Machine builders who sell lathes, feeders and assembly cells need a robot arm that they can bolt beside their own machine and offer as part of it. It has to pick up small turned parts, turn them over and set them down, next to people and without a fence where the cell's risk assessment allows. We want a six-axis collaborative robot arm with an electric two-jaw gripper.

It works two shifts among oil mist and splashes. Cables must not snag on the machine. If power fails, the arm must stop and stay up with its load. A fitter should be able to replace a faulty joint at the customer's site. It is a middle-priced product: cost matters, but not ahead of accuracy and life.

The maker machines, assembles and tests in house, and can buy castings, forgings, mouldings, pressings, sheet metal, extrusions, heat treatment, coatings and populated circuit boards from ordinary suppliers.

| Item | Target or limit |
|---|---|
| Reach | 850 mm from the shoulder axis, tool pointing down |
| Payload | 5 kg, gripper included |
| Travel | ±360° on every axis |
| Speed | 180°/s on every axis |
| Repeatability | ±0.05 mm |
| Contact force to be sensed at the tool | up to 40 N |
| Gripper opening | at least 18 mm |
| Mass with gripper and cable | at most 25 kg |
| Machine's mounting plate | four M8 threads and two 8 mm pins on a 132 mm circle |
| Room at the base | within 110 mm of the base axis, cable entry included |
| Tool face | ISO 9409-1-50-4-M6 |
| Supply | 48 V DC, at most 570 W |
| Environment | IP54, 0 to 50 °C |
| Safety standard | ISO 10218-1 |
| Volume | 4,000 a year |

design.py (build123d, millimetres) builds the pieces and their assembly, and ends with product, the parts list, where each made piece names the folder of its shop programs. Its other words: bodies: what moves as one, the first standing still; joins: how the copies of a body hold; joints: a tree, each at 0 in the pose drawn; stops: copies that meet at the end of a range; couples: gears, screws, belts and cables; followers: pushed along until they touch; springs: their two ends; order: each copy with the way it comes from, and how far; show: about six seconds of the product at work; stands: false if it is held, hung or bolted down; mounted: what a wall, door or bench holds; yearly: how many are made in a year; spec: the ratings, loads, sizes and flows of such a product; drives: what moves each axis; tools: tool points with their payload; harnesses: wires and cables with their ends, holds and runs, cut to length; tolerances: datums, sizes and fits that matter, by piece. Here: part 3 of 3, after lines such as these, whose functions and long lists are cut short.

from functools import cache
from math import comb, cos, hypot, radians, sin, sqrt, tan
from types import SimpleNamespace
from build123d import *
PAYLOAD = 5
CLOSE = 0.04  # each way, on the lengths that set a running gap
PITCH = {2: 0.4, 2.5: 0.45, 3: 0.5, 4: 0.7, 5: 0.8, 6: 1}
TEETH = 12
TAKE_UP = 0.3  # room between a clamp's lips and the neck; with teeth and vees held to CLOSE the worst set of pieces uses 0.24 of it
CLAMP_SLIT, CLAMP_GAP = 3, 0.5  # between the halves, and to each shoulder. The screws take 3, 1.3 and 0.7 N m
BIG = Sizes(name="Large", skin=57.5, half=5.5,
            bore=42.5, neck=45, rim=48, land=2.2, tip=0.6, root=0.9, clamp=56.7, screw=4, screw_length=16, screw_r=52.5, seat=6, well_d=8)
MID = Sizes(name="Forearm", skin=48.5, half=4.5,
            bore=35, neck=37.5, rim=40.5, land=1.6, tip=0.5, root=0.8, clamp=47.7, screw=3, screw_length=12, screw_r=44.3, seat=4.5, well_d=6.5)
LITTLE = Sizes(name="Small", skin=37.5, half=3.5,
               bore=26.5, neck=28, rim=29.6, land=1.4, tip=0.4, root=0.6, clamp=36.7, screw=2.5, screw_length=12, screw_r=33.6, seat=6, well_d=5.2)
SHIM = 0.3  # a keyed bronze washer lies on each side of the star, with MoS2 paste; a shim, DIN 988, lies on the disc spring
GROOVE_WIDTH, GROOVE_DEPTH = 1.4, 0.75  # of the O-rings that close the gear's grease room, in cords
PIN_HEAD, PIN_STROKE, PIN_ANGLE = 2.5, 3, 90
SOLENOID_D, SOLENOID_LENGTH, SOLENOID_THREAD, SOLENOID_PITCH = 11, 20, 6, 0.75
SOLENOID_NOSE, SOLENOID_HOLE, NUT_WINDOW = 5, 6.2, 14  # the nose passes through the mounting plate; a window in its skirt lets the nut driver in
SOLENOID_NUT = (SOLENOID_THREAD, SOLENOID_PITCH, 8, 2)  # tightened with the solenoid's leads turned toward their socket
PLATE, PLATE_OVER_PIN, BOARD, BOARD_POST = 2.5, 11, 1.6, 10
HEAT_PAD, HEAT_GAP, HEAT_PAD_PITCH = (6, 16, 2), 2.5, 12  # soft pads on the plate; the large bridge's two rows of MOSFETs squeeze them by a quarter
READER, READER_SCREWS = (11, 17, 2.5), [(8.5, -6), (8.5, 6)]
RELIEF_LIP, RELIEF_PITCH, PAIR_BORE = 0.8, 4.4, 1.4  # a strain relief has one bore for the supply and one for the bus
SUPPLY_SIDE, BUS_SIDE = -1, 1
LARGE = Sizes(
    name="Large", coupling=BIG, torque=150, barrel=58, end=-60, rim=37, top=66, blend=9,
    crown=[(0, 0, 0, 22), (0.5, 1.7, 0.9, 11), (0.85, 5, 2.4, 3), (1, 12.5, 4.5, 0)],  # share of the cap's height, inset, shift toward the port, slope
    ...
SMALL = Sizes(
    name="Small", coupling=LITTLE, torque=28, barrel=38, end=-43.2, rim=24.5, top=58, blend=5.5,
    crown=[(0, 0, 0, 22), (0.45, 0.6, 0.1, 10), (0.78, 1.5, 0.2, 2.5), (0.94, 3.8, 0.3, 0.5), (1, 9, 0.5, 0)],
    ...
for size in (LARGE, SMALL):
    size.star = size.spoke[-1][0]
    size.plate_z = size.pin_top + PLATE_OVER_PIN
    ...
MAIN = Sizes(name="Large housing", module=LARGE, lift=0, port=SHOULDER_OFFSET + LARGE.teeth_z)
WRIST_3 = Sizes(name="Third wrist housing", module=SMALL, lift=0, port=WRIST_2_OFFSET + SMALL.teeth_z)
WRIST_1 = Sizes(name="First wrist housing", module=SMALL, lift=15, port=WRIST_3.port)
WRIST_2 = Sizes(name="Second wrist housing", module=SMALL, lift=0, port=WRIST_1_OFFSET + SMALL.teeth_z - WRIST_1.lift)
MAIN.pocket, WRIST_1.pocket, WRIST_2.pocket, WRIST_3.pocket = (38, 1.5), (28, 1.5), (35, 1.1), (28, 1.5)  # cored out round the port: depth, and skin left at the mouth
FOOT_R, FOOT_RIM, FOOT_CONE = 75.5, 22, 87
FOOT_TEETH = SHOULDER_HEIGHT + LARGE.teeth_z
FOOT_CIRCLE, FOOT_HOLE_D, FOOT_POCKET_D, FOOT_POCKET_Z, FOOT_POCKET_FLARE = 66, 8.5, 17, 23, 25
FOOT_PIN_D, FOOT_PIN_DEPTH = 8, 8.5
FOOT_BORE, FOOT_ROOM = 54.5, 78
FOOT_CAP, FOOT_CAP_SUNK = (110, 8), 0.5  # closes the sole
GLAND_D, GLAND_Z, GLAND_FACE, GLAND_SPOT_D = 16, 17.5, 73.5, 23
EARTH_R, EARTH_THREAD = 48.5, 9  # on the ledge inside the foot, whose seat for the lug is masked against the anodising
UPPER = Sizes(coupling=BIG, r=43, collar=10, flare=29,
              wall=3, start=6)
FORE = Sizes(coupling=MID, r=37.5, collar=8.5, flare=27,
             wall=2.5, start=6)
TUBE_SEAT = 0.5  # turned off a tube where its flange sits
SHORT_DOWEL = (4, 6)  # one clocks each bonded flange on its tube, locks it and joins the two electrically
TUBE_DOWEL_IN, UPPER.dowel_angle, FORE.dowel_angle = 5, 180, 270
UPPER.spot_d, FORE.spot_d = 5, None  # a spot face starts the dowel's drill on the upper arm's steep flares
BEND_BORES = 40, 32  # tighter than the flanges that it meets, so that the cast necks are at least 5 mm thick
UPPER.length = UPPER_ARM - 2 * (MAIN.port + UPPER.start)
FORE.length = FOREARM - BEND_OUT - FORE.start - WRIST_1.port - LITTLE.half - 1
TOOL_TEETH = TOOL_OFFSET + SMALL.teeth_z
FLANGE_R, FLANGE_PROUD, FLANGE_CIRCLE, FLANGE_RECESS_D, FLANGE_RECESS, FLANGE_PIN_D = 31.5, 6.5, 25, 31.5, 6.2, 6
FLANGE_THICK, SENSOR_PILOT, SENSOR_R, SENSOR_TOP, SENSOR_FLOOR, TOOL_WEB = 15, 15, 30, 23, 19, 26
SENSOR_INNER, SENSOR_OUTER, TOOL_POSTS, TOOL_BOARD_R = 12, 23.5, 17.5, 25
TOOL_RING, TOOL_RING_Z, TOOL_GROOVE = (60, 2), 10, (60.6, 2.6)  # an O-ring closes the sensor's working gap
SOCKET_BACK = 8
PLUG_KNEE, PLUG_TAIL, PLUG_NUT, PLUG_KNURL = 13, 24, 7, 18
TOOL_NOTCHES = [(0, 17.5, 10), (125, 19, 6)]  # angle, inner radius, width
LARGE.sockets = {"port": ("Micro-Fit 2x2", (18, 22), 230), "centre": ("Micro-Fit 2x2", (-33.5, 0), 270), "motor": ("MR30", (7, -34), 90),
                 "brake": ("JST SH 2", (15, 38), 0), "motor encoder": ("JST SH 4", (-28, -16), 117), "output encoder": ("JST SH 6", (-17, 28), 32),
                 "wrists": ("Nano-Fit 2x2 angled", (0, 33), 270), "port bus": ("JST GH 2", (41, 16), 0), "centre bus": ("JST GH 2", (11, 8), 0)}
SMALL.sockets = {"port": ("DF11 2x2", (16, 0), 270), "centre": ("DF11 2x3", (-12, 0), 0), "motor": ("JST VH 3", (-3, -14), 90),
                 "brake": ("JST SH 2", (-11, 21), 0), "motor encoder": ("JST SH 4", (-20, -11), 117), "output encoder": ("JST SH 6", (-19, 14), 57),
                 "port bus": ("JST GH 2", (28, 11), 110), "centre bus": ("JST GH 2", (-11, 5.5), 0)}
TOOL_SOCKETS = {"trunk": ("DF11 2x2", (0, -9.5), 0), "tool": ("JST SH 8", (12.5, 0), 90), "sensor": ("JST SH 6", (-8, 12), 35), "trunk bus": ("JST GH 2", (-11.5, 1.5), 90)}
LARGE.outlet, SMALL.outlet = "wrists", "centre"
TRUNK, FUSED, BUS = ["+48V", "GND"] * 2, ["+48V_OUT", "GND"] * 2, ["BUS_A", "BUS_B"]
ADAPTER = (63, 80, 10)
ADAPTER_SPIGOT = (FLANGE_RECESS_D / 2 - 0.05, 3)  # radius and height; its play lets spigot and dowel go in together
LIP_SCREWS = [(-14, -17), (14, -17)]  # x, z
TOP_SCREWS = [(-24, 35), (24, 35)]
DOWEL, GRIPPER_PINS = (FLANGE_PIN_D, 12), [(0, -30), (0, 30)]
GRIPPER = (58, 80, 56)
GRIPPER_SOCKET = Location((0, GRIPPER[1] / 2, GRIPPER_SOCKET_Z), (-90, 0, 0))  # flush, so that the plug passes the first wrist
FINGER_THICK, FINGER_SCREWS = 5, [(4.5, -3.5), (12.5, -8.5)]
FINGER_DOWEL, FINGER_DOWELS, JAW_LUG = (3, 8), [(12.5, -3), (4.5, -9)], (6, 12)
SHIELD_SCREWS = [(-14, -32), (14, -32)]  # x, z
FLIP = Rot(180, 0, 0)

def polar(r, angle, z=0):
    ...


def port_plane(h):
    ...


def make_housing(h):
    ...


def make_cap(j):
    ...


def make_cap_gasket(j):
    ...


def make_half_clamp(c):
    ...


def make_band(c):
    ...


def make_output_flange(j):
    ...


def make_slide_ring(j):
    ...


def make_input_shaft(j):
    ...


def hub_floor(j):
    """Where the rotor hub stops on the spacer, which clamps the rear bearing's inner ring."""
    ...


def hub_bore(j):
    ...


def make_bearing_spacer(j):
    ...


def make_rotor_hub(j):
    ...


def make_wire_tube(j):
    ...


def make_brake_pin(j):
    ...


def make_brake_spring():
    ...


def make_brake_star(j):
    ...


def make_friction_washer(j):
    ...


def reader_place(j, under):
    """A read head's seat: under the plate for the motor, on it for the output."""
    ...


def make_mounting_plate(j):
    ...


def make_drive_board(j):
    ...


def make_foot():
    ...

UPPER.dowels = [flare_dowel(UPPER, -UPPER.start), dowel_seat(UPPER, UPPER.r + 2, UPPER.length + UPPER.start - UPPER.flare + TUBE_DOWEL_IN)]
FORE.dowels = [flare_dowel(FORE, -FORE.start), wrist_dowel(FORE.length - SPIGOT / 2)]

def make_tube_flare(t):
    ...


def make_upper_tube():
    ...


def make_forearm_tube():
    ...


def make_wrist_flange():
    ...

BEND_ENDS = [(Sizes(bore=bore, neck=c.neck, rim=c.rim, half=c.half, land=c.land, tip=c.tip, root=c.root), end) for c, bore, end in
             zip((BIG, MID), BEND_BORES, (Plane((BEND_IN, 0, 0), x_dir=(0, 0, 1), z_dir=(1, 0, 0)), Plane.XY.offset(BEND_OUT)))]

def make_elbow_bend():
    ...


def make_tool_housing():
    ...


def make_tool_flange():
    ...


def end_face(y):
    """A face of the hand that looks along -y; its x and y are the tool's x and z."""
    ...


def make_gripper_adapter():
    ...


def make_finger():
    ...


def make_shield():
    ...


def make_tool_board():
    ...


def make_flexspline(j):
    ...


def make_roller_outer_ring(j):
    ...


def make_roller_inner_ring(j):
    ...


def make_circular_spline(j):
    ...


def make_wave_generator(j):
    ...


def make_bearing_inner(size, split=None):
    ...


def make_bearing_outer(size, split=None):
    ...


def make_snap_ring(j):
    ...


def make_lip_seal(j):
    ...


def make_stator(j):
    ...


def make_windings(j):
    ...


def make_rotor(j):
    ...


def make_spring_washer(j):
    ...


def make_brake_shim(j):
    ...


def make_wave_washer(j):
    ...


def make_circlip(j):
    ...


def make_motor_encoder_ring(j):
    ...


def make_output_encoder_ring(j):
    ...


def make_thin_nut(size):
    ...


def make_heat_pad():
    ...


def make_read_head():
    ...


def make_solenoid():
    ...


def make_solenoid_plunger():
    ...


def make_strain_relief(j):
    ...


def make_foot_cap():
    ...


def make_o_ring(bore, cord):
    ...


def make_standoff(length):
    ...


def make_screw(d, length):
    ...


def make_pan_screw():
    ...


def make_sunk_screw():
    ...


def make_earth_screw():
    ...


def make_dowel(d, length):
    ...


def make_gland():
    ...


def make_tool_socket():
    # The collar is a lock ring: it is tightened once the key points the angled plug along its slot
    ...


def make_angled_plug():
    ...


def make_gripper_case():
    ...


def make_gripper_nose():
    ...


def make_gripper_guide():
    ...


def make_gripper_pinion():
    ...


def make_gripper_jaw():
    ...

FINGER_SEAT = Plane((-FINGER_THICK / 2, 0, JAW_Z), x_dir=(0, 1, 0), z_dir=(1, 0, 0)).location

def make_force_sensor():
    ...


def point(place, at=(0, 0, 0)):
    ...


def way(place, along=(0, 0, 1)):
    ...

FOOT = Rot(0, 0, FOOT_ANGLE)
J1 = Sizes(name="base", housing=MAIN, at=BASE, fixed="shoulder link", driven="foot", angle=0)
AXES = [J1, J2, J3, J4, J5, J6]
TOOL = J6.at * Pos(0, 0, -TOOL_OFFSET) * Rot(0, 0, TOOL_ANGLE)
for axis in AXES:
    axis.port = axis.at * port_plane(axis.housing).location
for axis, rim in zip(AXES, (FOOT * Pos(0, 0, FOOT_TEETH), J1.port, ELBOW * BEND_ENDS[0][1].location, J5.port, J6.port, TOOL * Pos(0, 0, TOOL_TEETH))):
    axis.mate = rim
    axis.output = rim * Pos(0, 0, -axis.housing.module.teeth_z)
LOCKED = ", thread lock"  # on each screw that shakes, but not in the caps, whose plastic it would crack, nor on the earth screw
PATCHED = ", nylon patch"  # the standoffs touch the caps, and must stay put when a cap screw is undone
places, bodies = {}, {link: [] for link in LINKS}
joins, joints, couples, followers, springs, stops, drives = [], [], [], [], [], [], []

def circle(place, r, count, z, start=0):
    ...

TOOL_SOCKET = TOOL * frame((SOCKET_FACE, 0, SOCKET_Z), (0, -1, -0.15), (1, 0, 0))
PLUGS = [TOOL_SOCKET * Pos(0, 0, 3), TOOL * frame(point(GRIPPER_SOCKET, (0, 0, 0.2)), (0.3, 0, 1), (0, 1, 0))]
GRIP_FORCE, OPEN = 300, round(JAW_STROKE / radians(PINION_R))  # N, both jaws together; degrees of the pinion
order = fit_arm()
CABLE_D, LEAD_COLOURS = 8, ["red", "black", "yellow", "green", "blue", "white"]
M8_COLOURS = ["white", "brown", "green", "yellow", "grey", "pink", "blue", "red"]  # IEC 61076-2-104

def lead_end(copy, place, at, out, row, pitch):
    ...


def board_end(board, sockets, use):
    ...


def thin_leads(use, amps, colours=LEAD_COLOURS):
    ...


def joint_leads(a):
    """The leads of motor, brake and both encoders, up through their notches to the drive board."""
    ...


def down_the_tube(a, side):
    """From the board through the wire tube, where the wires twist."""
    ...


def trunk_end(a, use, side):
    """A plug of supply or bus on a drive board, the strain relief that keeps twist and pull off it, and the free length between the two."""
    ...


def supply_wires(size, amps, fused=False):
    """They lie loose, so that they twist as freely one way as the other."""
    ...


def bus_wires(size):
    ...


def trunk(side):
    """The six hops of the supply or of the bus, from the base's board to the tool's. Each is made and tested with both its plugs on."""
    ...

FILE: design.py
def base_cable():
    inward = way(FOOT, (-1, 0, 0))
    wires = [*supply_wires("AWG20", 7), *[[net, f"a.{4 + k}", f"c.{k}", kind, amps] for k, (net, _, _, kind, amps) in enumerate(bus_wires("AWG26"), 1)]]
    cores = [(net, kind.split()[-1] + " 0.14 mm2" * (net in BUS), amps) for net, _, _, kind, amps in wires] + [("PE", "green-yellow 1 mm2", 0)]
    ends = {"box": {"by": "open", "at": point(FOOT, (GLAND_FACE + 120, 0, CABLE_D / 2)), "out": inward},
            "a": {"by": "strip", "at": point(FOOT, (GLAND_FACE - 30, 0, GLAND_Z)), "along": inward},
            "earth": {"on": "Earth screw-1", "by": "ring M4", "at": point(FOOT, (-EARTH_R, 0, FOOT_ROOM)), "out": way(FOOT, (1, 0, 0)), "row": [0, 0, -1]}}
    holds = {"gland": {"by": "Cable gland-1", "at": point(FOOT, (GLAND_FACE + 10, 0, GLAND_Z)), "along": inward}}  # its spring joins the screen to the foot all round
    runs = [["box", 112, "gland", 40, "a"], ["a", 115, point(FOOT, (0, 15, FOOT_ROOM - 20)), "earth"]]
    for end, hold, side, cover in (("b", "supply relief", SUPPLY_SIDE, {}), ("c", "bus relief", BUS_SIDE, {"cover": "twisted"})):
        plug, holds[hold], tail = trunk_end(J1, "centre", side)
        ends[end] = plug | {"fitted_in_place": True}
        runs.append({"via": ["a", 237, point(FOOT, (8 + side * RELIEF_PITCH / 2, 0, 40)), *down_the_tube(J1, side)[::-1], hold, tail, end], **cover})
    return {"name": "Base cable", "after": "@base joint", "ends": ends, "holds": holds, "runs": runs,
            "cables": [{"kind": "4x0.5 screened robot cable with an earth core and a screened twisted pair", "d": CABLE_D, "from": "box", "to": "a",
                        "cores": [[net, str(k), str(k), colour, amps] for k, (net, colour, amps) in enumerate(cores, 1)]}],
            "wires": wires + [["PE", f"a.{len(cores)}", "earth.1", "AWG18 PTFE green-yellow"]]}


def wire_arm():
    tool = lambda use: board_end("Tool board-1", TOOL_SOCKETS, use)
    through = lambda notch: point(TOOL, polar(notch[1] + 3, notch[0], TOOL_WEB + BOARD_POST))
    plugs = {key: {"on": socket, "drawn": f"Angled plug-{k}", "by": "M8 8", "at": point(plug, (PLUG_TAIL, 0, PLUG_KNEE)), "out": way(plug), "exit": way(plug, (1, 0, 0))}
             for k, (key, socket, plug) in enumerate(zip("ab", ("Tool socket-1", "Gripper case-1"), PLUGS), 1)}
    return [
        base_cable(), *[lead for a in AXES for lead in joint_leads(a)], *trunk(SUPPLY_SIDE), *trunk(BUS_SIDE),
        {"name": "Tool socket leads", "after": "Tool board-1", "runs": [["a", 26, through(TOOL_NOTCHES[0]), "b"]], "wires": thin_leads("tool", 0.6, M8_COLOURS),
         "ends": {"a": lead_end("Tool socket-1", TOOL_SOCKET, (0, 0, -SOCKET_BACK), (0, 0, -1), (1, 0, 0), 0.8), "b": tool("tool")}},
        {"name": "Force sensor leads", "after": "Tool board-1", "wires": thin_leads("sensor", 0.05),
         "runs": [["a", 45, point(TOOL, polar(12, TOOL_NOTCHES[1][0], TOOL_WEB + 3)), through(TOOL_NOTCHES[1]), "b"]],
         "ends": {"a": lead_end("Force torque sensor-1", TOOL, (0, 6, SENSOR_FLOOR), (0, 0, 1), (1, 0, 0), 1), "b": tool("sensor")}},
        {"name": "Gripper lead", "ends": plugs, "runs": [["a", 190, *[point(TOOL, at) for at in LEAD_LOOP], "b"]],
         "cables": [{"kind": "8x0.14 grey sensor cable", "d": 4.5, "from": "a", "to": "b", "amps": 0.6}]}]


PHASES = {LARGE: ("AWG16", 17.5), SMALL: ("AWG22", 4.5)}  # amperes for seconds, at peak torque; a large joint takes up to 15 A in a long hold
LEAD_GLUED = 6  # this far from the winding, silicone holds the motor's leads on the deck, clear of the brake star
TAPE_IN = 15
LEAD_LENGTHS = {LARGE: (59, 18, 45, 35), SMALL: (102, 17, 38, 33)}
TAILS = {LARGE: {"port": 24, "centre": 22, "wrists": 48, "port bus": 24, "centre bus": 23}, SMALL: {"port": 27, "centre": 27, "port bus": 20, "centre bus": 22}}
TOOL_TAILS = {"trunk": 22, "trunk bus": 21}
LEAD_LOOP = [(40, -38, 10), (50, -14, -9), (47, 18, 3), (28, 42, 17)]
harnesses = wire_arm()


def copies(name, piece):
    return [place * piece for place in places[name]]


def threads(d, spots, low, high, male=False, pitch=None):
    return [{"male": male, "d": d, "pitch": pitch or PITCH[d], "from": point(spot, (0, 0, low)), "to": point(spot, (0, 0, high))} for spot in spots]


def made(name, material, finish, **more):
    return {name: {"folder": name.lower().replace(" ", "_"), "material": material, "finish": finish, **more}}


def bought(name, sold_as, material, finish, grams, **more):
    return {name: {"bought": sold_as, "material": material, "finish": finish, "grams": grams, **more}}


GREY, BLUE, SILVER = "#8b8683 paint", "#8fbfdf plastic", "anodised aluminium"
WROUGHT, HERE = "aluminium 6061-T6", [Location()]

def module_pieces(j, gear, gear_grams, motor, motor_grams):
    n, share = j.name, (j.encoder / LARGE.encoder) ** 2
    output_threads = threads(j.screw, circle(Location(), j.output_circle, j.output_screws, 0), j.gear_face + j.spline, j.shoulder - j.brim - 0.5)
    steady = "thin section ball bearing {}, {} x {} x {}, sealed".format(j.tube_bearing_name, *j.tube_bearing)
    return {
        **made(f"{n} cap", "PC-ABS", BLUE), **made(f"{n} cap gasket", "foam", "black rubber"),
        **made(f"{n} output flange", WROUGHT, "aluminium"), **made(f"{n} slide ring", "PTFE", "white plastic"),
        **made(f"{n} input shaft", "alloy steel 42CrMo4", "steel"), **made(f"{n} rotor hub", "free-cutting steel 11SMnPb30", "steel"),
        **made(f"{n} wire tube", WROUGHT, "aluminium"), **made(f"{n} brake star", "spring steel", "steel"), **made(f"{n} brake pin", "bolt steel 23MnB4", "steel"),
        **made(f"{n} bearing spacer", "free-cutting steel 11SMnPb30", "steel"), **made(f"{n} mounting plate", "aluminium A380", "aluminium"), **made(f"{n} drive board", "FR4", "green"),
        **made(f"{n} friction washer", "phosphor bronze", "bronze"),
        **bought(f"{n} brake shim", f"shim ring DIN 988 {j.star_seat_d} x {j.shim_d} x {SHIM}", "spring steel", "bright steel", round(1.7 * share, 1)),
        **{f"{n} {face} O-ring": {"bought": "ORING {}x{}".format(*ring), "material": "rubber NBR"} for face, ring in (("spline", j.spline_ring), ("brim", j.brim_ring))},
        **bought(f"{n} wave generator", gear, "bearing steel", "bright steel", gear_grams[0]),
        **bought(f"{n} flexspline", gear, "alloy steel", "bright steel", gear_grams[1]),
        **bought(f"{n} circular spline", gear, "ductile iron", "grey steel", gear_grams[2]),
        **bought(f"{n} crossed roller outer ring", gear, "bearing steel", "bright steel", gear_grams[3]),
        **bought(f"{n} crossed roller inner ring", gear, "bearing steel", "bright steel", gear_grams[4], threads=output_threads),
        **bought(f"{n} motor stator", motor, "electrical steel", "grey steel", motor_grams[0]),
        **bought(f"{n} motor windings", motor, "copper", "copper", motor_grams[1]),
        **bought(f"{n} motor rotor", motor, "steel", "nickel", motor_grams[2]),
        f"{n} bearing inner ring": {"bought": f"BEARING {j.bearing_name}"}, f"{n} bearing outer ring": {"bought": f"BEARING {j.bearing_name}"},
        **bought(f"{n} lip seal", "rotary shaft seal {} x {} x {}, type A, nbr".format(*j.seal), "rubber NBR", "black rubber", round(5 * share, 1)),
        **bought(f"{n} brake spring washer", "disc spring {1} x {0} x {2}, free height {3}".format(j.star_seat_d + 0.5, *j.washer), "spring steel", "blackened steel",
                 round(0.006 * (j.washer[0] ** 2 - j.star_seat_d ** 2) * j.washer[1], 1), flexible=True),
        **bought(f"{n} wave washer", f"wave spring washer for a {j.bearing[1]} mm bearing seat, {10 * j.bearing[2] - 10} N", "spring steel", "bright steel", round(share, 1), flexible=True),
        **bought(f"{n} circlip", f"shaft circlip DIN 471 {j.star_seat_d} x {j.circlip[1]}", "spring steel", "blackened steel", round(4 * share, 1), flexible=True),
        **bought(f"{n} motor encoder ring", f"incremental magnetic encoder ring {2 * j.encoder}", "stainless steel 430", "dark grey steel", round(19 * share, 1)),
        **bought(f"{n} output encoder ring", f"absolute magnetic encoder ring {2 * j.encoder}, 20 bit", "stainless steel 430", "dark grey steel", round(24 * share, 1)),
        **bought(f"{n} encoder nut" + LOCKED, "thin panel nut M{} x {}, {} across flats, {} thick, brass".format(*j.nut), "brass", "nickel", round(1.2 * share * j.nut[3], 1),
                 threads=threads(j.nut[0], HERE, j.nut[3], 0, False, j.nut[1])),
        **bought(f"{n} tube bearing outer ring", steady, "bearing steel", "bright steel", round(0.12 * j.tube_bearing[1], 1)),
        **bought(f"{n} tube bearing inner ring", steady, "bearing steel", "bright steel", round(0.12 * j.tube_bearing[0], 1)),
        **bought(f"{n} snap ring", f"bore snap ring (circlip) SB {j.bearing[1]} x {j.snap[1]}", "spring steel", "blackened steel", round(2.9 * share, 1), flexible=True),
        **bought(f"{n} strain relief", f"split rubber cable grommet, bores {j.bundle} and {PAIR_BORE}, for a {j.relief_d} mm hole", "rubber NBR", "black rubber", round(0.7 * share, 1)),
        f"{n} plate screw" + LOCKED: {"bought": f"ISO4762 M3x{j.plate_screw}"},
        f"{n} gear screw" + LOCKED: {"bought": f"ISO4762 M{j.screw}x{j.gear_screw}"}, f"{n} output screw" + LOCKED: {"bought": f"ISO4762 M{j.screw}x{j.output_screw}"}}


def all_pieces():
    gripper = "electric parallel gripper 24 V 0.6 A, brushless motor with encoder, self-locking worm gear with hand release, rack and pinion, 10 mm a jaw, 75 or 300 N by digital input, analogue position output"
    solenoid = f"tubular push solenoid 12 V, {SOLENOID_D} x {SOLENOID_LENGTH}, stroke {PIN_STROKE}, holds 1 N at 1 W without end, pulls in with 1 N at 0.5 A"
    gripper_end = end_face(-GRIPPER[1] / 2)
    pieces = {
        **made("Elbow bend", "aluminium A356", GREY),
        **module_pieces(LARGE, "strain wave reducer, hollow hat unit 25, 100 to 1, 87 N m, with crossed roller bearing", (140, 105, 170, 380, 370),
                        "frameless torque motor 85 x 23, bore 51, 2.4 N m, 48 V, delta winding, 18 A", (291, 170, 191)),
        **module_pieces(SMALL, "strain wave reducer, hollow hat unit 14, 100 to 1, 10 N m, with crossed roller bearing", (24, 30, 38, 135, 115),
                        "frameless torque motor 50 x 14, bore 26, 0.42 N m, 48 V, 4.4 A", (69, 43, 49)),
        **made("Brake spring", "spring steel", "steel"), **made("Tool board", "FR4", "green"),
        **made("Finger", "aluminium 5052-H32", "black paint"), **made("Shield", "aluminium 5052-H32", "black paint"),
        **bought("Brake solenoid", solenoid, "steel", "zinc steel", 10, threads=threads(SOLENOID_THREAD, HERE, 0, -SOLENOID_NOSE, True, SOLENOID_PITCH)),
        **bought("Solenoid plunger", solenoid, "steel", "steel", 2.4),
        **bought("Solenoid nut" + LOCKED, "thin panel nut M{} x {}, {} across flats, {} thick, brass".format(*SOLENOID_NUT), "brass", "nickel", 0.5,
                 threads=threads(SOLENOID_THREAD, HERE, SOLENOID_NUT[3], 0, False, SOLENOID_PITCH)),
        **bought("Thermal pad", "soft silicone thermal gap pad {} x {} x {}, 6 W/m K, insulating, adhesive on one side".format(*HEAT_PAD), "silicone", "grey rubber", 0.6),
        **bought("Motor encoder head", "incremental encoder read head 3.3 V, A B, with leads", "FR4", "green plastic", 1.5),
        **bought("Output encoder head", "absolute encoder read head 3.3 V, SPI, with leads", "FR4", "green plastic", 1.5),
        **bought("Force torque sensor", "six-axis force torque sensor 50 N, 10 N m about the tare, overload 1000 N, 60 N m, 3.3 V, with leads", "aluminium 7075-T6", "aluminium", 50,
                 threads=threads(3, circle(Location(), SENSOR_OUTER, 6, 0, 30), SENSOR_TOP, FLANGE_THICK + 1.5)),
        **bought("Tool socket", "circular connector M8 A, 8 pins, panel, front mount, positionable, 30 V, 1.5 A, with leads", "brass", "nickel", 5,
                 threads=threads(8, HERE, 0, -SOCKET_BACK, True, 0.5) + threads(8, HERE, 2, 8, True, 1)),
        **bought("Angled plug", "angled M8 plug, 8 pins, moulded on its lead", "TPU", "dark grey plastic", 6, threads=threads(8, HERE, 0, 5, False, 1)),
        **bought("Gripper case", gripper, "aluminium", "aluminium", 560,
                 threads=threads(4, [gripper_end * Pos(*xz) for xz in LIP_SCREWS], 0, -13) + threads(3, [gripper_end * Pos(*xz) for xz in SHIELD_SCREWS], 0, -13)
                 + threads(4, [Pos(*xy, -ADAPTER[2]) for xy in TOP_SCREWS], 0, -9) + threads(8, [GRIPPER_SOCKET], 0, 5.2, True, 1)),
        **bought("Gripper nose", gripper, "aluminium", "#333338 paint", 150), **bought("Gripper guide", gripper, "steel", "steel", 50), **bought("Gripper pinion", gripper, "steel", "steel", 4),
        **bought("Gripper jaw", gripper, "steel", "blackened steel", 20, threads=threads(3, [FINGER_SEAT * Pos(*xy) for xy in FINGER_SCREWS], 0, -JAW_LUG[0])),
        **bought("Cable gland", "EMC brass cable gland M16 x 1.5, cable 5 to 9 mm, IP68", "brass", "nickel", 26, threads=threads(GLAND_D, HERE, 0, -8, True, 1.5)),
        **bought("Earth screw", "socket screw M4 x 8 with captive toothed washer", "steel", "zinc steel", 2, threads=threads(4, HERE, 0, -7, True)),
        **bought("Foot cap", "sealing end cap {} x {}, nbr on a steel shell".format(*FOOT_CAP), "rubber NBR", "black rubber", 75),
        **bought("Cap screw", "sealing pan head screw M3 x 8, with an O-ring in a groove under its head", "stainless steel 304", "stainless steel", 0.8, threads=threads(3, HERE, 0, -8, True)),
        "Tool O-ring": {"bought": "ORING {}x{}".format(*TOOL_RING), "material": "silicone"}, "Dowel": {"bought": "ISO2338 {}x{}".format(*DOWEL)},
        "Short dowel": {"bought": "ISO2338 {}x{}".format(*SHORT_DOWEL)}, "Finger dowel": {"bought": "ISO2338 {}x{}".format(*FINGER_DOWEL)},
        "Lip screw" + LOCKED: {"bought": "ISO10642 M4x16"}, "Shield screw" + LOCKED: {"bought": "ISO7045 M3x8", "finish": "blackened steel"}}
    for name, size in (("Screw M2x5", "M2x5"), ("Screw M3x8", "M3x8"), ("Screw M3x10", "M3x10"), ("Adapter screw", "M6x12"), ("Gripper screw", "M4x16"), ("Finger screw", "M3x10")):
        pieces[name + LOCKED] = {"bought": f"ISO4762 {size}"}
    for h in (MAIN, WRIST_1, WRIST_2, WRIST_3):
        pieces |= made(h.name, "aluminium A380", GREY)
    for name in ("Foot", "Upper arm tube", "Upper arm flange", "Forearm tube", "Forearm elbow flange", "Forearm wrist flange", "Tool housing", "Tool flange", "Gripper adapter"):
        pieces |= made(name, WROUGHT, SILVER)
    for c in (BIG, MID, LITTLE):
        pieces |= made(f"{c.name} half clamp", WROUGHT, "aluminium") | made(f"{c.name} sealing band", "rubber NBR", "black rubber")
        pieces[f"{c.name} clamp screw" + LOCKED] = {"bought": f"ISO4762 M{c.screw}x{c.screw_length}"}
    for length in (10, 15, 18):
        pieces |= bought(f"Standoff {length} mm" + PATCHED, f"male-female hexagon standoff M3 x {length} + 6, 5.5 across flats, brass, with a nylon locking patch", "brass", "brass", round(0.22 * length, 1),
                         threads=threads(3, HERE, 0, -6, True) + threads(3, HERE, length, length - 7))
    return pieces


def held(datums, seats, faces=(), angle=90):
    """Datum faces (r, z) of a round piece, its seats (r, z, band on the size as drawn), and its faces (r, z, play each way along the axis)."""
    at = lambda r, z: [round(v, 3) for v in polar(r, angle, z)]
    return {"general": "ISO 2768-mK", "datums": [at(*datum) for datum in datums],
            "features": [{"at": at(r, z), "size": band} for r, z, band in seats] + [{"at": at(r, z), "place": band} for r, z, band in faces]}


def rim_bands(c, teeth):
    """Neck, rim, face and tooth flank of a coupling's rim, whose teeth look along z of the place.
    The vee is a cone: it is turned in one holding with the face, and gauged from it over balls, to CLOSE each way."""
    return [{"at": point(teeth, (0, c.neck, 0.5 - c.half)), "size": "h9"}, {"at": point(teeth, (0, c.rim, 0.3 - c.land)), "size": "h9"},
            {"at": point(teeth, polar(c.neck, -90 / TEETH, c.tip)), "place": CLOSE}, {"at": point(teeth, (c.neck, 0, 0)), "place": CLOSE}]


def clamp_tolerances(c):
    """The two cones of the vee groove are gauged with a ball from the side face, to CLOSE each way, before the ring is parted off."""
    side, lips = c.half - CLAMP_GAP, c.neck + TAKE_UP
    return held([(c.rim + 2, side), (lips, side - 0.3)], [(lips, side - 0.3, "H9"), (c.rim + TAKE_UP + 0.1, 0, "H10")])


def tool_tolerances():
    recess, pilot, seat, spigot = (FLANGE_RECESS_D / 2, 3), (SENSOR_PILOT, FLANGE_THICK + 0.3), (SENSOR_R, SENSOR_TOP - 0.8), (ADAPTER_SPIGOT[0], 1)
    flange = held([(FLANGE_R - 2, 0), recess], [(*recess, "H7"), (FLANGE_R, 3, "h8"), (*pilot, "H7"), (TOOL_GROOVE[0] / 2, TOOL_RING_Z, "h9")], [(SENSOR_INNER / 2, FLANGE_THICK, CLOSE)])
    adapter = held([(FLANGE_R - 10, 0), spigot], [(*spigot, "h8")])
    flange["features"].append({"at": [FLANGE_CIRCLE, 0, 4], "size": "H7", "position": 0.05})  # ISO 9409-1-50-4-M6
    adapter["features"].append({"at": [FLANGE_CIRCLE, 0, -4], "size": "H7", "position": 0.05})
    return {"Tool flange": flange, "Gripper adapter": adapter, "Tool housing": held([(SENSOR_R - 2, SENSOR_TOP), seat], [(*seat, "H7"), (FLANGE_R + 0.5, TOOL_RING_Z, "H9")])}


def module_tolerances(j):
    """The faces are those that set the encoders' gaps, the preload of bearings and brake, the O-ring's squeeze, and the room between housing and clamp."""
    tube, journal, front, rear, ring = j.tube_d / 2 + 0.5, j.bearing[0] / 2, j.front_bearing_z + 2, j.lip - 2, j.motor_ring_bore
    plate = held([(j.bore - 1, j.deck), (j.bore, j.deck + 2)], [(j.bore, j.deck + 2, "h7"), (j.tube_bearing[1] / 2, j.plate_z + 2, "H7")], angle=180)
    plate["features"] += [{"at": point(reader_place(j, under), (READER[0] / 2, 0, 0)), "place": CLOSE} for under in (True, False)]
    return {f"{j.name} output flange": held([(j.flex, j.gear_face), (j.spline_r, j.gear_face + 0.5)],
                                            [(j.spline_r, j.gear_face + 0.5, "H7"), (j.bearing[1] / 2, front, "H6"), (tube, j.boss_end + 2, "JS6")],
                                            [(tube + 3, j.boss_end, CLOSE), (tube + 3, j.wave_z, CLOSE), (j.coupling.rim + 1, j.end, CLOSE),
                                             (sum(j.spline_ring) / 2, j.gear_face - GROOVE_DEPTH * j.spline_ring[1], CLOSE)]),
            f"{j.name} wire tube": held([(tube + 1, j.boss_end), (tube, j.boss_end + 2)],
                                        [(tube, j.boss_end + 2, "js6"), (j.tube_d / 2, j.plate_z + 2, "js6"), (j.nut[0] / 2, j.output_ring_z + 0.5, "h7")],
                                        [(j.nut[0] / 2 + 0.2, j.output_ring_z, CLOSE)]),
            f"{j.name} input shaft": held([(journal + 0.6, j.rear_bearing_z), (journal, rear)],
                                          [(journal, front, "js5"), (journal, rear, "js5"), (j.cam_d / 2, j.gear_face + 3, "js6"), (hub_bore(j), j.stack[1], "js6")],
                                          [(journal + 0.6, j.front_bearing_z + j.bearing[2], CLOSE)]),
            f"{j.name} bearing spacer": held([(journal + 0.5, j.lip)], [(hub_bore(j) + 0.08, j.lip + 3, "H9")], [(journal + 0.5, hub_floor(j), CLOSE)]),
            f"{j.name} rotor hub": held([(journal + 1, hub_floor(j)), (hub_bore(j), j.stack[1])],
                                        [(hub_bore(j), j.stack[1], "JS6"), (j.rotor_bore, 0, "h7"), (j.star_seat_d / 2, j.star_z + 0.5, "h8"), (ring, j.motor_ring_z + 1, "h7")],
                                        [(ring + 0.15, j.motor_ring_z, CLOSE), (j.rotor_bore + 1, j.washer_z, CLOSE), (j.circlip[0] / 2 + 0.2, j.circlip_z + j.circlip[1], CLOSE)], angle=180),
            f"{j.name} slide ring": held([(j.bore + 1, j.mouth)], [], [(j.bore + 1, j.end, CLOSE)]), f"{j.name} mounting plate": plate}


def all_tolerances():
    bands = module_tolerances(LARGE) | module_tolerances(SMALL) | tool_tolerances() | {f"{c.name} half clamp": clamp_tolerances(c) for c in (BIG, MID, LITTLE)}
    for h in (MAIN, WRIST_1, WRIST_2, WRIST_3):
        j = h.module
        bands[h.name] = held([(j.land + 1, j.shoulder), (j.bore, j.race_face)],
                             [(j.bore, j.race_face, "H7"), (j.bearing[1] / 2, j.lip - 2, "JS7"), (j.seal[1] / 2, j.hub_end + 2, "H8"), (j.stator, 0, "H7"), (j.bore, j.deck + 2, "H8")],
                             [(j.bore + 1.5, j.mouth, CLOSE), (j.bearing[1] / 2 - 0.7, j.lip, CLOSE), (j.stator + 1, j.deck, CLOSE)])
    for t, tube, flare in ((UPPER, "Upper arm tube", "Upper arm flange"), (FORE, "Forearm tube", "Forearm elbow flange")):
        seat, end = t.r - TUBE_SEAT, t.r - t.wall + 1
        far = (seat, t.length - 10, "h8") if t is UPPER else (t.r - t.wall + TUBE_SEAT, t.length - 10, "H8")
        bands |= {tube: held([(end, 0), (seat, 10)], [(seat, 10, "h8"), far]), flare: held([(end, t.start), (seat, t.start + 10)], [(seat, t.start + 10, "H8")])}
    spigot = FORE.r - FORE.wall + TUBE_SEAT
    bands["Forearm wrist flange"] = held([(spigot + 1, LITTLE.half + 1), (spigot, 10)], [(spigot, 10, "h8")])
    bands["Foot"] = held([(FOOT_R - 2, 0), (BIG.bore, FOOT_ROOM + 5)], [(FOOT_CIRCLE, FOOT_PIN_DEPTH / 2, "H8")])
    bands["Elbow bend"] = held([], []) | {"datums": [point(BEND_ENDS[0][1].location, at) for at in ((0, BIG.rim + 4, -BIG.half), (0, BEND_BORES[0], -BIG.land))]}
    rims = [("Foot", BIG, Pos(0, 0, FOOT_TEETH)), ("Upper arm flange", BIG, FLIP), ("Forearm elbow flange", MID, FLIP), ("Forearm wrist flange", LITTLE, FLIP),
            ("Tool housing", LITTLE, Pos(0, 0, TOOL_TEETH)), *[("Elbow bend", c, end.location) for c, end in BEND_ENDS],
            *[(h.name, h.module.coupling, port_plane(h).location) for h in (MAIN, WRIST_1, WRIST_2, WRIST_3)],
            *[(f"{j.name} output flange", j.coupling, Pos(0, 0, j.teeth_z) * FLIP) for j in (LARGE, SMALL)]]
    for name, c, teeth in rims:
        bands[name]["features"] += rim_bands(c, teeth)
    return bands


if __name__ == "__main__":
    assembly = Compound(children=[
        *copies("Foot", make_foot()),  # Foot
        *copies("Large housing", make_housing(MAIN)),  # Large housing
        *copies("First wrist housing", make_housing(WRIST_1)),  # First wrist housing
        *copies("Second wrist housing", make_housing(WRIST_2)),  # Second wrist housing
        *copies("Third wrist housing", make_housing(WRIST_3)),  # Third wrist housing
        *copies("Upper arm tube", make_upper_tube()),  # Upper arm tube
        *copies("Upper arm flange", make_tube_flare(UPPER)),  # Upper arm flange
        *copies("Elbow bend", make_elbow_bend()),  # Elbow bend
        *copies("Forearm elbow flange", make_tube_flare(FORE)),  # Forearm elbow flange
        *copies("Forearm tube", make_forearm_tube()),  # Forearm tube
        *copies("Forearm wrist flange", make_wrist_flange()),  # Forearm wrist flange
        *copies("Large half clamp", make_half_clamp(BIG)),  # Large half clamp
        *copies("Large clamp screw, thread lock", make_screw(BIG.screw, BIG.screw_length)),  # Large clamp screw, thread lock
        *copies("Large sealing band", make_band(BIG)),  # Large sealing band
        *copies("Forearm half clamp", make_half_clamp(MID)),  # Forearm half clamp
        *copies("Forearm clamp screw, thread lock", make_screw(MID.screw, MID.screw_length)),  # Forearm clamp screw, thread lock
        *copies("Forearm sealing band", make_band(MID)),  # Forearm sealing band
        *copies("Small half clamp", make_half_clamp(LITTLE)),  # Small half clamp
        *copies("Small clamp screw, thread lock", make_screw(LITTLE.screw, LITTLE.screw_length)),  # Small clamp screw, thread lock
        *copies("Small sealing band", make_band(LITTLE)),  # Small sealing band
        *copies("Large cap", make_cap(LARGE)),  # Large cap
        *copies("Large cap gasket", make_cap_gasket(LARGE)),  # Large cap gasket
        *copies("Large output flange", make_output_flange(LARGE)),  # Large output flange
        *copies("Large slide ring", make_slide_ring(LARGE)),  # Large slide ring
        *copies("Large input shaft", make_input_shaft(LARGE)),  # Large input shaft
        *copies("Large bearing spacer", make_bearing_spacer(LARGE)),  # Large bearing spacer
        *copies("Large rotor hub", make_rotor_hub(LARGE)),  # Large rotor hub
        *copies("Large wire tube", make_wire_tube(LARGE)),  # Large wire tube
        *copies("Large brake star", make_brake_star(LARGE)),  # Large brake star
        *copies("Large friction washer", make_friction_washer(LARGE)),  # Large friction washer
        *copies("Large brake shim", make_brake_shim(LARGE)),  # Large brake shim
        *copies("Large brake pin", make_brake_pin(LARGE)),  # Large brake pin
        *copies("Large mounting plate", make_mounting_plate(LARGE)),  # Large mounting plate
        *copies("Large drive board", make_drive_board(LARGE)),  # Large drive board
        *copies("Large wave generator", make_wave_generator(LARGE)),  # Large wave generator
        *copies("Large flexspline", make_flexspline(LARGE)),  # Large flexspline
        *copies("Large circular spline", make_circular_spline(LARGE)),  # Large circular spline
        *copies("Large lip seal", make_lip_seal(LARGE)),  # Large lip seal
        *copies("Large spline O-ring", make_o_ring(*LARGE.spline_ring)),  # Large spline O-ring
        *copies("Large brim O-ring", make_o_ring(*LARGE.brim_ring)),  # Large brim O-ring
        *copies("Large wave washer", make_wave_washer(LARGE)),  # Large wave washer
        *copies("Large circlip", make_circlip(LARGE)),  # Large circlip
        *copies("Large motor encoder ring", make_motor_encoder_ring(LARGE)),  # Large motor encoder ring
        *copies("Large output encoder ring", make_output_encoder_ring(LARGE)),  # Large output encoder ring
        *copies("Large encoder nut, thread lock", make_thin_nut(LARGE.nut)),  # Large encoder nut, thread lock
        *copies("Large snap ring", make_snap_ring(LARGE)),  # Large snap ring
        *copies("Large strain relief", make_strain_relief(LARGE)),  # Large strain relief
        *copies("Large crossed roller outer ring", make_roller_outer_ring(LARGE)),  # Large crossed roller outer ring
        *copies("Large crossed roller inner ring", make_roller_inner_ring(LARGE)),  # Large crossed roller inner ring
        *copies("Large motor stator", make_stator(LARGE)),  # Large motor stator
        *copies("Large motor windings", make_windings(LARGE)),  # Large motor windings
        *copies("Large motor rotor", make_rotor(LARGE)),  # Large motor rotor
        *copies("Large bearing inner ring", make_bearing_inner(LARGE.bearing, LARGE.bearing_split)),  # Large bearing inner ring
        *copies("Large tube bearing inner ring", make_bearing_inner(LARGE.tube_bearing)),  # Large tube bearing inner ring
        *copies("Large bearing outer ring", make_bearing_outer(LARGE.bearing, LARGE.bearing_split)),  # Large bearing outer ring
        *copies("Large tube bearing outer ring", make_bearing_outer(LARGE.tube_bearing)),  # Large tube bearing outer ring
        *copies("Large brake spring washer", make_spring_washer(LARGE)),  # Large brake spring washer
        *copies("Large gear screw, thread lock", make_screw(LARGE.screw, LARGE.gear_screw)),  # Large gear screw, thread lock
        *copies("Large output screw, thread lock", make_screw(LARGE.screw, LARGE.output_screw)),  # Large output screw, thread lock
        *copies("Large plate screw, thread lock", make_screw(3, LARGE.plate_screw)),  # Large plate screw, thread lock
        *copies("Small cap", make_cap(SMALL)),  # Small cap
        *copies("Small cap gasket", make_cap_gasket(SMALL)),  # Small cap gasket
        *copies("Small output flange", make_output_flange(SMALL)),  # Small output flange
        *copies("Small slide ring", make_slide_ring(SMALL)),  # Small slide ring
        *copies("Small input shaft", make_input_shaft(SMALL)),  # Small input shaft
        *copies("Small bearing spacer", make_bearing_spacer(SMALL)),  # Small bearing spacer
        *copies("Small rotor hub", make_rotor_hub(SMALL)),  # Small rotor hub
        *copies("Small wire tube", make_wire_tube(SMALL)),  # Small wire tube
        *copies("Small brake star", make_brake_star(SMALL)),  # Small brake star
        *copies("Small friction washer", make_friction_washer(SMALL)),  # Small friction washer
        *copies("Small brake shim", make_brake_shim(SMALL)),  # Small brake shim
        *copies("Small brake pin", make_brake_pin(SMALL)),  # Small brake pin
        *copies("Small mounting plate", make_mounting_plate(SMALL)),  # Small mounting plate
        *copies("Small drive board", make_drive_board(SMALL)),  # Small drive board
        *copies("Small wave generator", make_wave_generator(SMALL)),  # Small wave generator
        *copies("Small flexspline", make_flexspline(SMALL)),  # Small flexspline
        *copies("Small circular spline", make_circular_spline(SMALL)),  # Small circular spline
        *copies("Small lip seal", make_lip_seal(SMALL)),  # Small lip seal
        *copies("Small spline O-ring", make_o_ring(*SMALL.spline_ring)),  # Small spline O-ring
        *copies("Small brim O-ring", make_o_ring(*SMALL.brim_ring)),  # Small brim O-ring
        *copies("Small wave washer", make_wave_washer(SMALL)),  # Small wave washer
        *copies("Small circlip", make_circlip(SMALL)),  # Small circlip
        *copies("Small motor encoder ring", make_motor_encoder_ring(SMALL)),  # Small motor encoder ring
        *copies("Small output encoder ring", make_output_encoder_ring(SMALL)),  # Small output encoder ring
        *copies("Small encoder nut, thread lock", make_thin_nut(SMALL.nut)),  # Small encoder nut, thread lock
        *copies("Small snap ring", make_snap_ring(SMALL)),  # Small snap ring
        *copies("Small strain relief", make_strain_relief(SMALL)),  # Small strain relief
        *copies("Small crossed roller outer ring", make_roller_outer_ring(SMALL)),  # Small crossed roller outer ring
        *copies("Small crossed roller inner ring", make_roller_inner_ring(SMALL)),  # Small crossed roller inner ring
        *copies("Small motor stator", make_stator(SMALL)),  # Small motor stator
        *copies("Small motor windings", make_windings(SMALL)),  # Small motor windings
        *copies("Small motor rotor", make_rotor(SMALL)),  # Small motor rotor
        *copies("Small bearing inner ring", make_bearing_inner(SMALL.bearing, SMALL.bearing_split)),  # Small bearing inner ring
        *copies("Small tube bearing inner ring", make_bearing_inner(SMALL.tube_bearing)),  # Small tube bearing inner ring
        *copies("Small bearing outer ring", make_bearing_outer(SMALL.bearing, SMALL.bearing_split)),  # Small bearing outer ring
        *copies("Small tube bearing outer ring", make_bearing_outer(SMALL.tube_bearing)),  # Small tube bearing outer ring
        *copies("Small brake spring washer", make_spring_washer(SMALL)),  # Small brake spring washer
        *copies("Small gear screw, thread lock", make_screw(SMALL.screw, SMALL.gear_screw)),  # Small gear screw, thread lock
        *copies("Small output screw, thread lock", make_screw(SMALL.screw, SMALL.output_screw)),  # Small output screw, thread lock
        *copies("Small plate screw, thread lock", make_screw(3, SMALL.plate_screw)),  # Small plate screw, thread lock
        *copies("Brake spring", make_brake_spring()),  # Brake spring
        *copies("Brake solenoid", make_solenoid()),  # Brake solenoid
        *copies("Solenoid plunger", make_solenoid_plunger()),  # Solenoid plunger
        *copies("Solenoid nut, thread lock", make_thin_nut(SOLENOID_NUT)),  # Solenoid nut, thread lock
        *copies("Motor encoder head", make_read_head()),  # Motor encoder head
        *copies("Output encoder head", make_read_head()),  # Output encoder head
        *copies("Thermal pad", make_heat_pad()),  # Thermal pad
        *copies("Standoff 10 mm, nylon patch", make_standoff(10)),  # Standoff 10 mm, nylon patch
        *copies("Standoff 15 mm, nylon patch", make_standoff(15)),  # Standoff 15 mm, nylon patch
        *copies("Standoff 18 mm, nylon patch", make_standoff(18)),  # Standoff 18 mm, nylon patch
        *copies("Screw M2x5, thread lock", make_screw(2, 5)),  # Screw M2x5, thread lock
        *copies("Screw M3x8, thread lock", make_screw(3, 8)),  # Screw M3x8, thread lock
        *copies("Screw M3x10, thread lock", make_screw(3, 10)),  # Screw M3x10, thread lock
        *copies("Cap screw", make_pan_screw()),  # Cap screw
        *copies("Cable gland", make_gland()),  # Cable gland
        *copies("Earth screw", make_earth_screw()),  # Earth screw
        *copies("Foot cap", make_foot_cap()),  # Foot cap
        *copies("Force torque sensor", make_force_sensor()),  # Force torque sensor
        *copies("Tool housing", make_tool_housing()),  # Tool housing
        *copies("Tool flange", make_tool_flange()),  # Tool flange
        *copies("Tool O-ring", make_o_ring(*TOOL_RING)),  # Tool O-ring
        *copies("Tool board", make_tool_board()),  # Tool board
        *copies("Tool socket", make_tool_socket()),  # Tool socket
        *copies("Gripper adapter", make_gripper_adapter()),  # Gripper adapter
        *copies("Dowel", make_dowel(*DOWEL)),  # Dowel
        *copies("Short dowel", make_dowel(*SHORT_DOWEL)),  # Short dowel
        *copies("Finger dowel", make_dowel(*FINGER_DOWEL)),  # Finger dowel
        *copies("Gripper case", make_gripper_case()),  # Gripper case
        *copies("Gripper nose", make_gripper_nose()),  # Gripper nose
        *copies("Gripper guide", make_gripper_guide()),  # Gripper guide
        *copies("Gripper pinion", make_gripper_pinion()),  # Gripper pinion
        *copies("Gripper jaw", make_gripper_jaw()),  # Gripper jaw
        *copies("Finger", make_finger()),  # Finger
        *copies("Shield", make_shield()),  # Shield
        *copies("Angled plug", make_angled_plug()),  # Angled plug
        *copies("Adapter screw, thread lock", make_screw(6, 12)),  # Adapter screw, thread lock
        *copies("Gripper screw, thread lock", make_screw(4, 16)),  # Gripper screw, thread lock
        *copies("Lip screw, thread lock", make_sunk_screw()),  # Lip screw, thread lock
        *copies("Finger screw, thread lock", make_screw(3, 10)),  # Finger screw, thread lock
        *copies("Shield screw, thread lock", make_pan_screw()),  # Shield screw, thread lock
    ])

product = {
    "name": "Six-axis collaborative robot arm, 5 kg payload, 850 mm reach, with two-jaw gripper",
    "yearly": 4000,
    "pieces": all_pieces(), "bodies": bodies, "joins": joins, "joints": joints, "couples": couples, "followers": followers, "springs": springs, "stops": stops,
    "drives": drives, "order": order, "harnesses": harnesses, "tolerances": all_tolerances(),
    "tools": [{"on": "Tool flange-1", "at": point(TOOL), "payload_kg": PAYLOAD}],
    "stands": False, "mounted": ["Foot-1"],
    "show": [{"move": {"shoulder": -4, "elbow": -10, "wrist 1": -14, "gripper": OPEN}, "seconds": 0.7},
             {"move": {"shoulder": 3, "elbow": 3, "wrist 1": 6}, "seconds": 0.7},
             {"move": {"gripper": 0}, "seconds": 0.4},
             {"move": {"shoulder": -14, "elbow": -22, "wrist 1": -36}, "seconds": 0.8},
             {"move": {"base": -50, "wrist 2": 60, "wrist 3": 100}, "seconds": 1.1},
             {"move": {"base": -70, "shoulder": -6, "elbow": -8, "wrist 1": -14, "wrist 2": 0, "wrist 3": 180}, "seconds": 1},
             {"move": {"gripper": OPEN}, "seconds": 0.4},
             {"move": {"base": 0, "shoulder": 0, "elbow": 0, "wrist 1": 0, "wrist 3": 0, "gripper": 0}, "seconds": 1.6}],
    "spec": {"grams": 20850 + 1000,
             "volts": 48, "watts": 570, "ip": 54, "celsius": [0, 50], "mates": [["Foot-1", "PCD 132"], ["Tool flange-1", "PCD 50"]]},
}
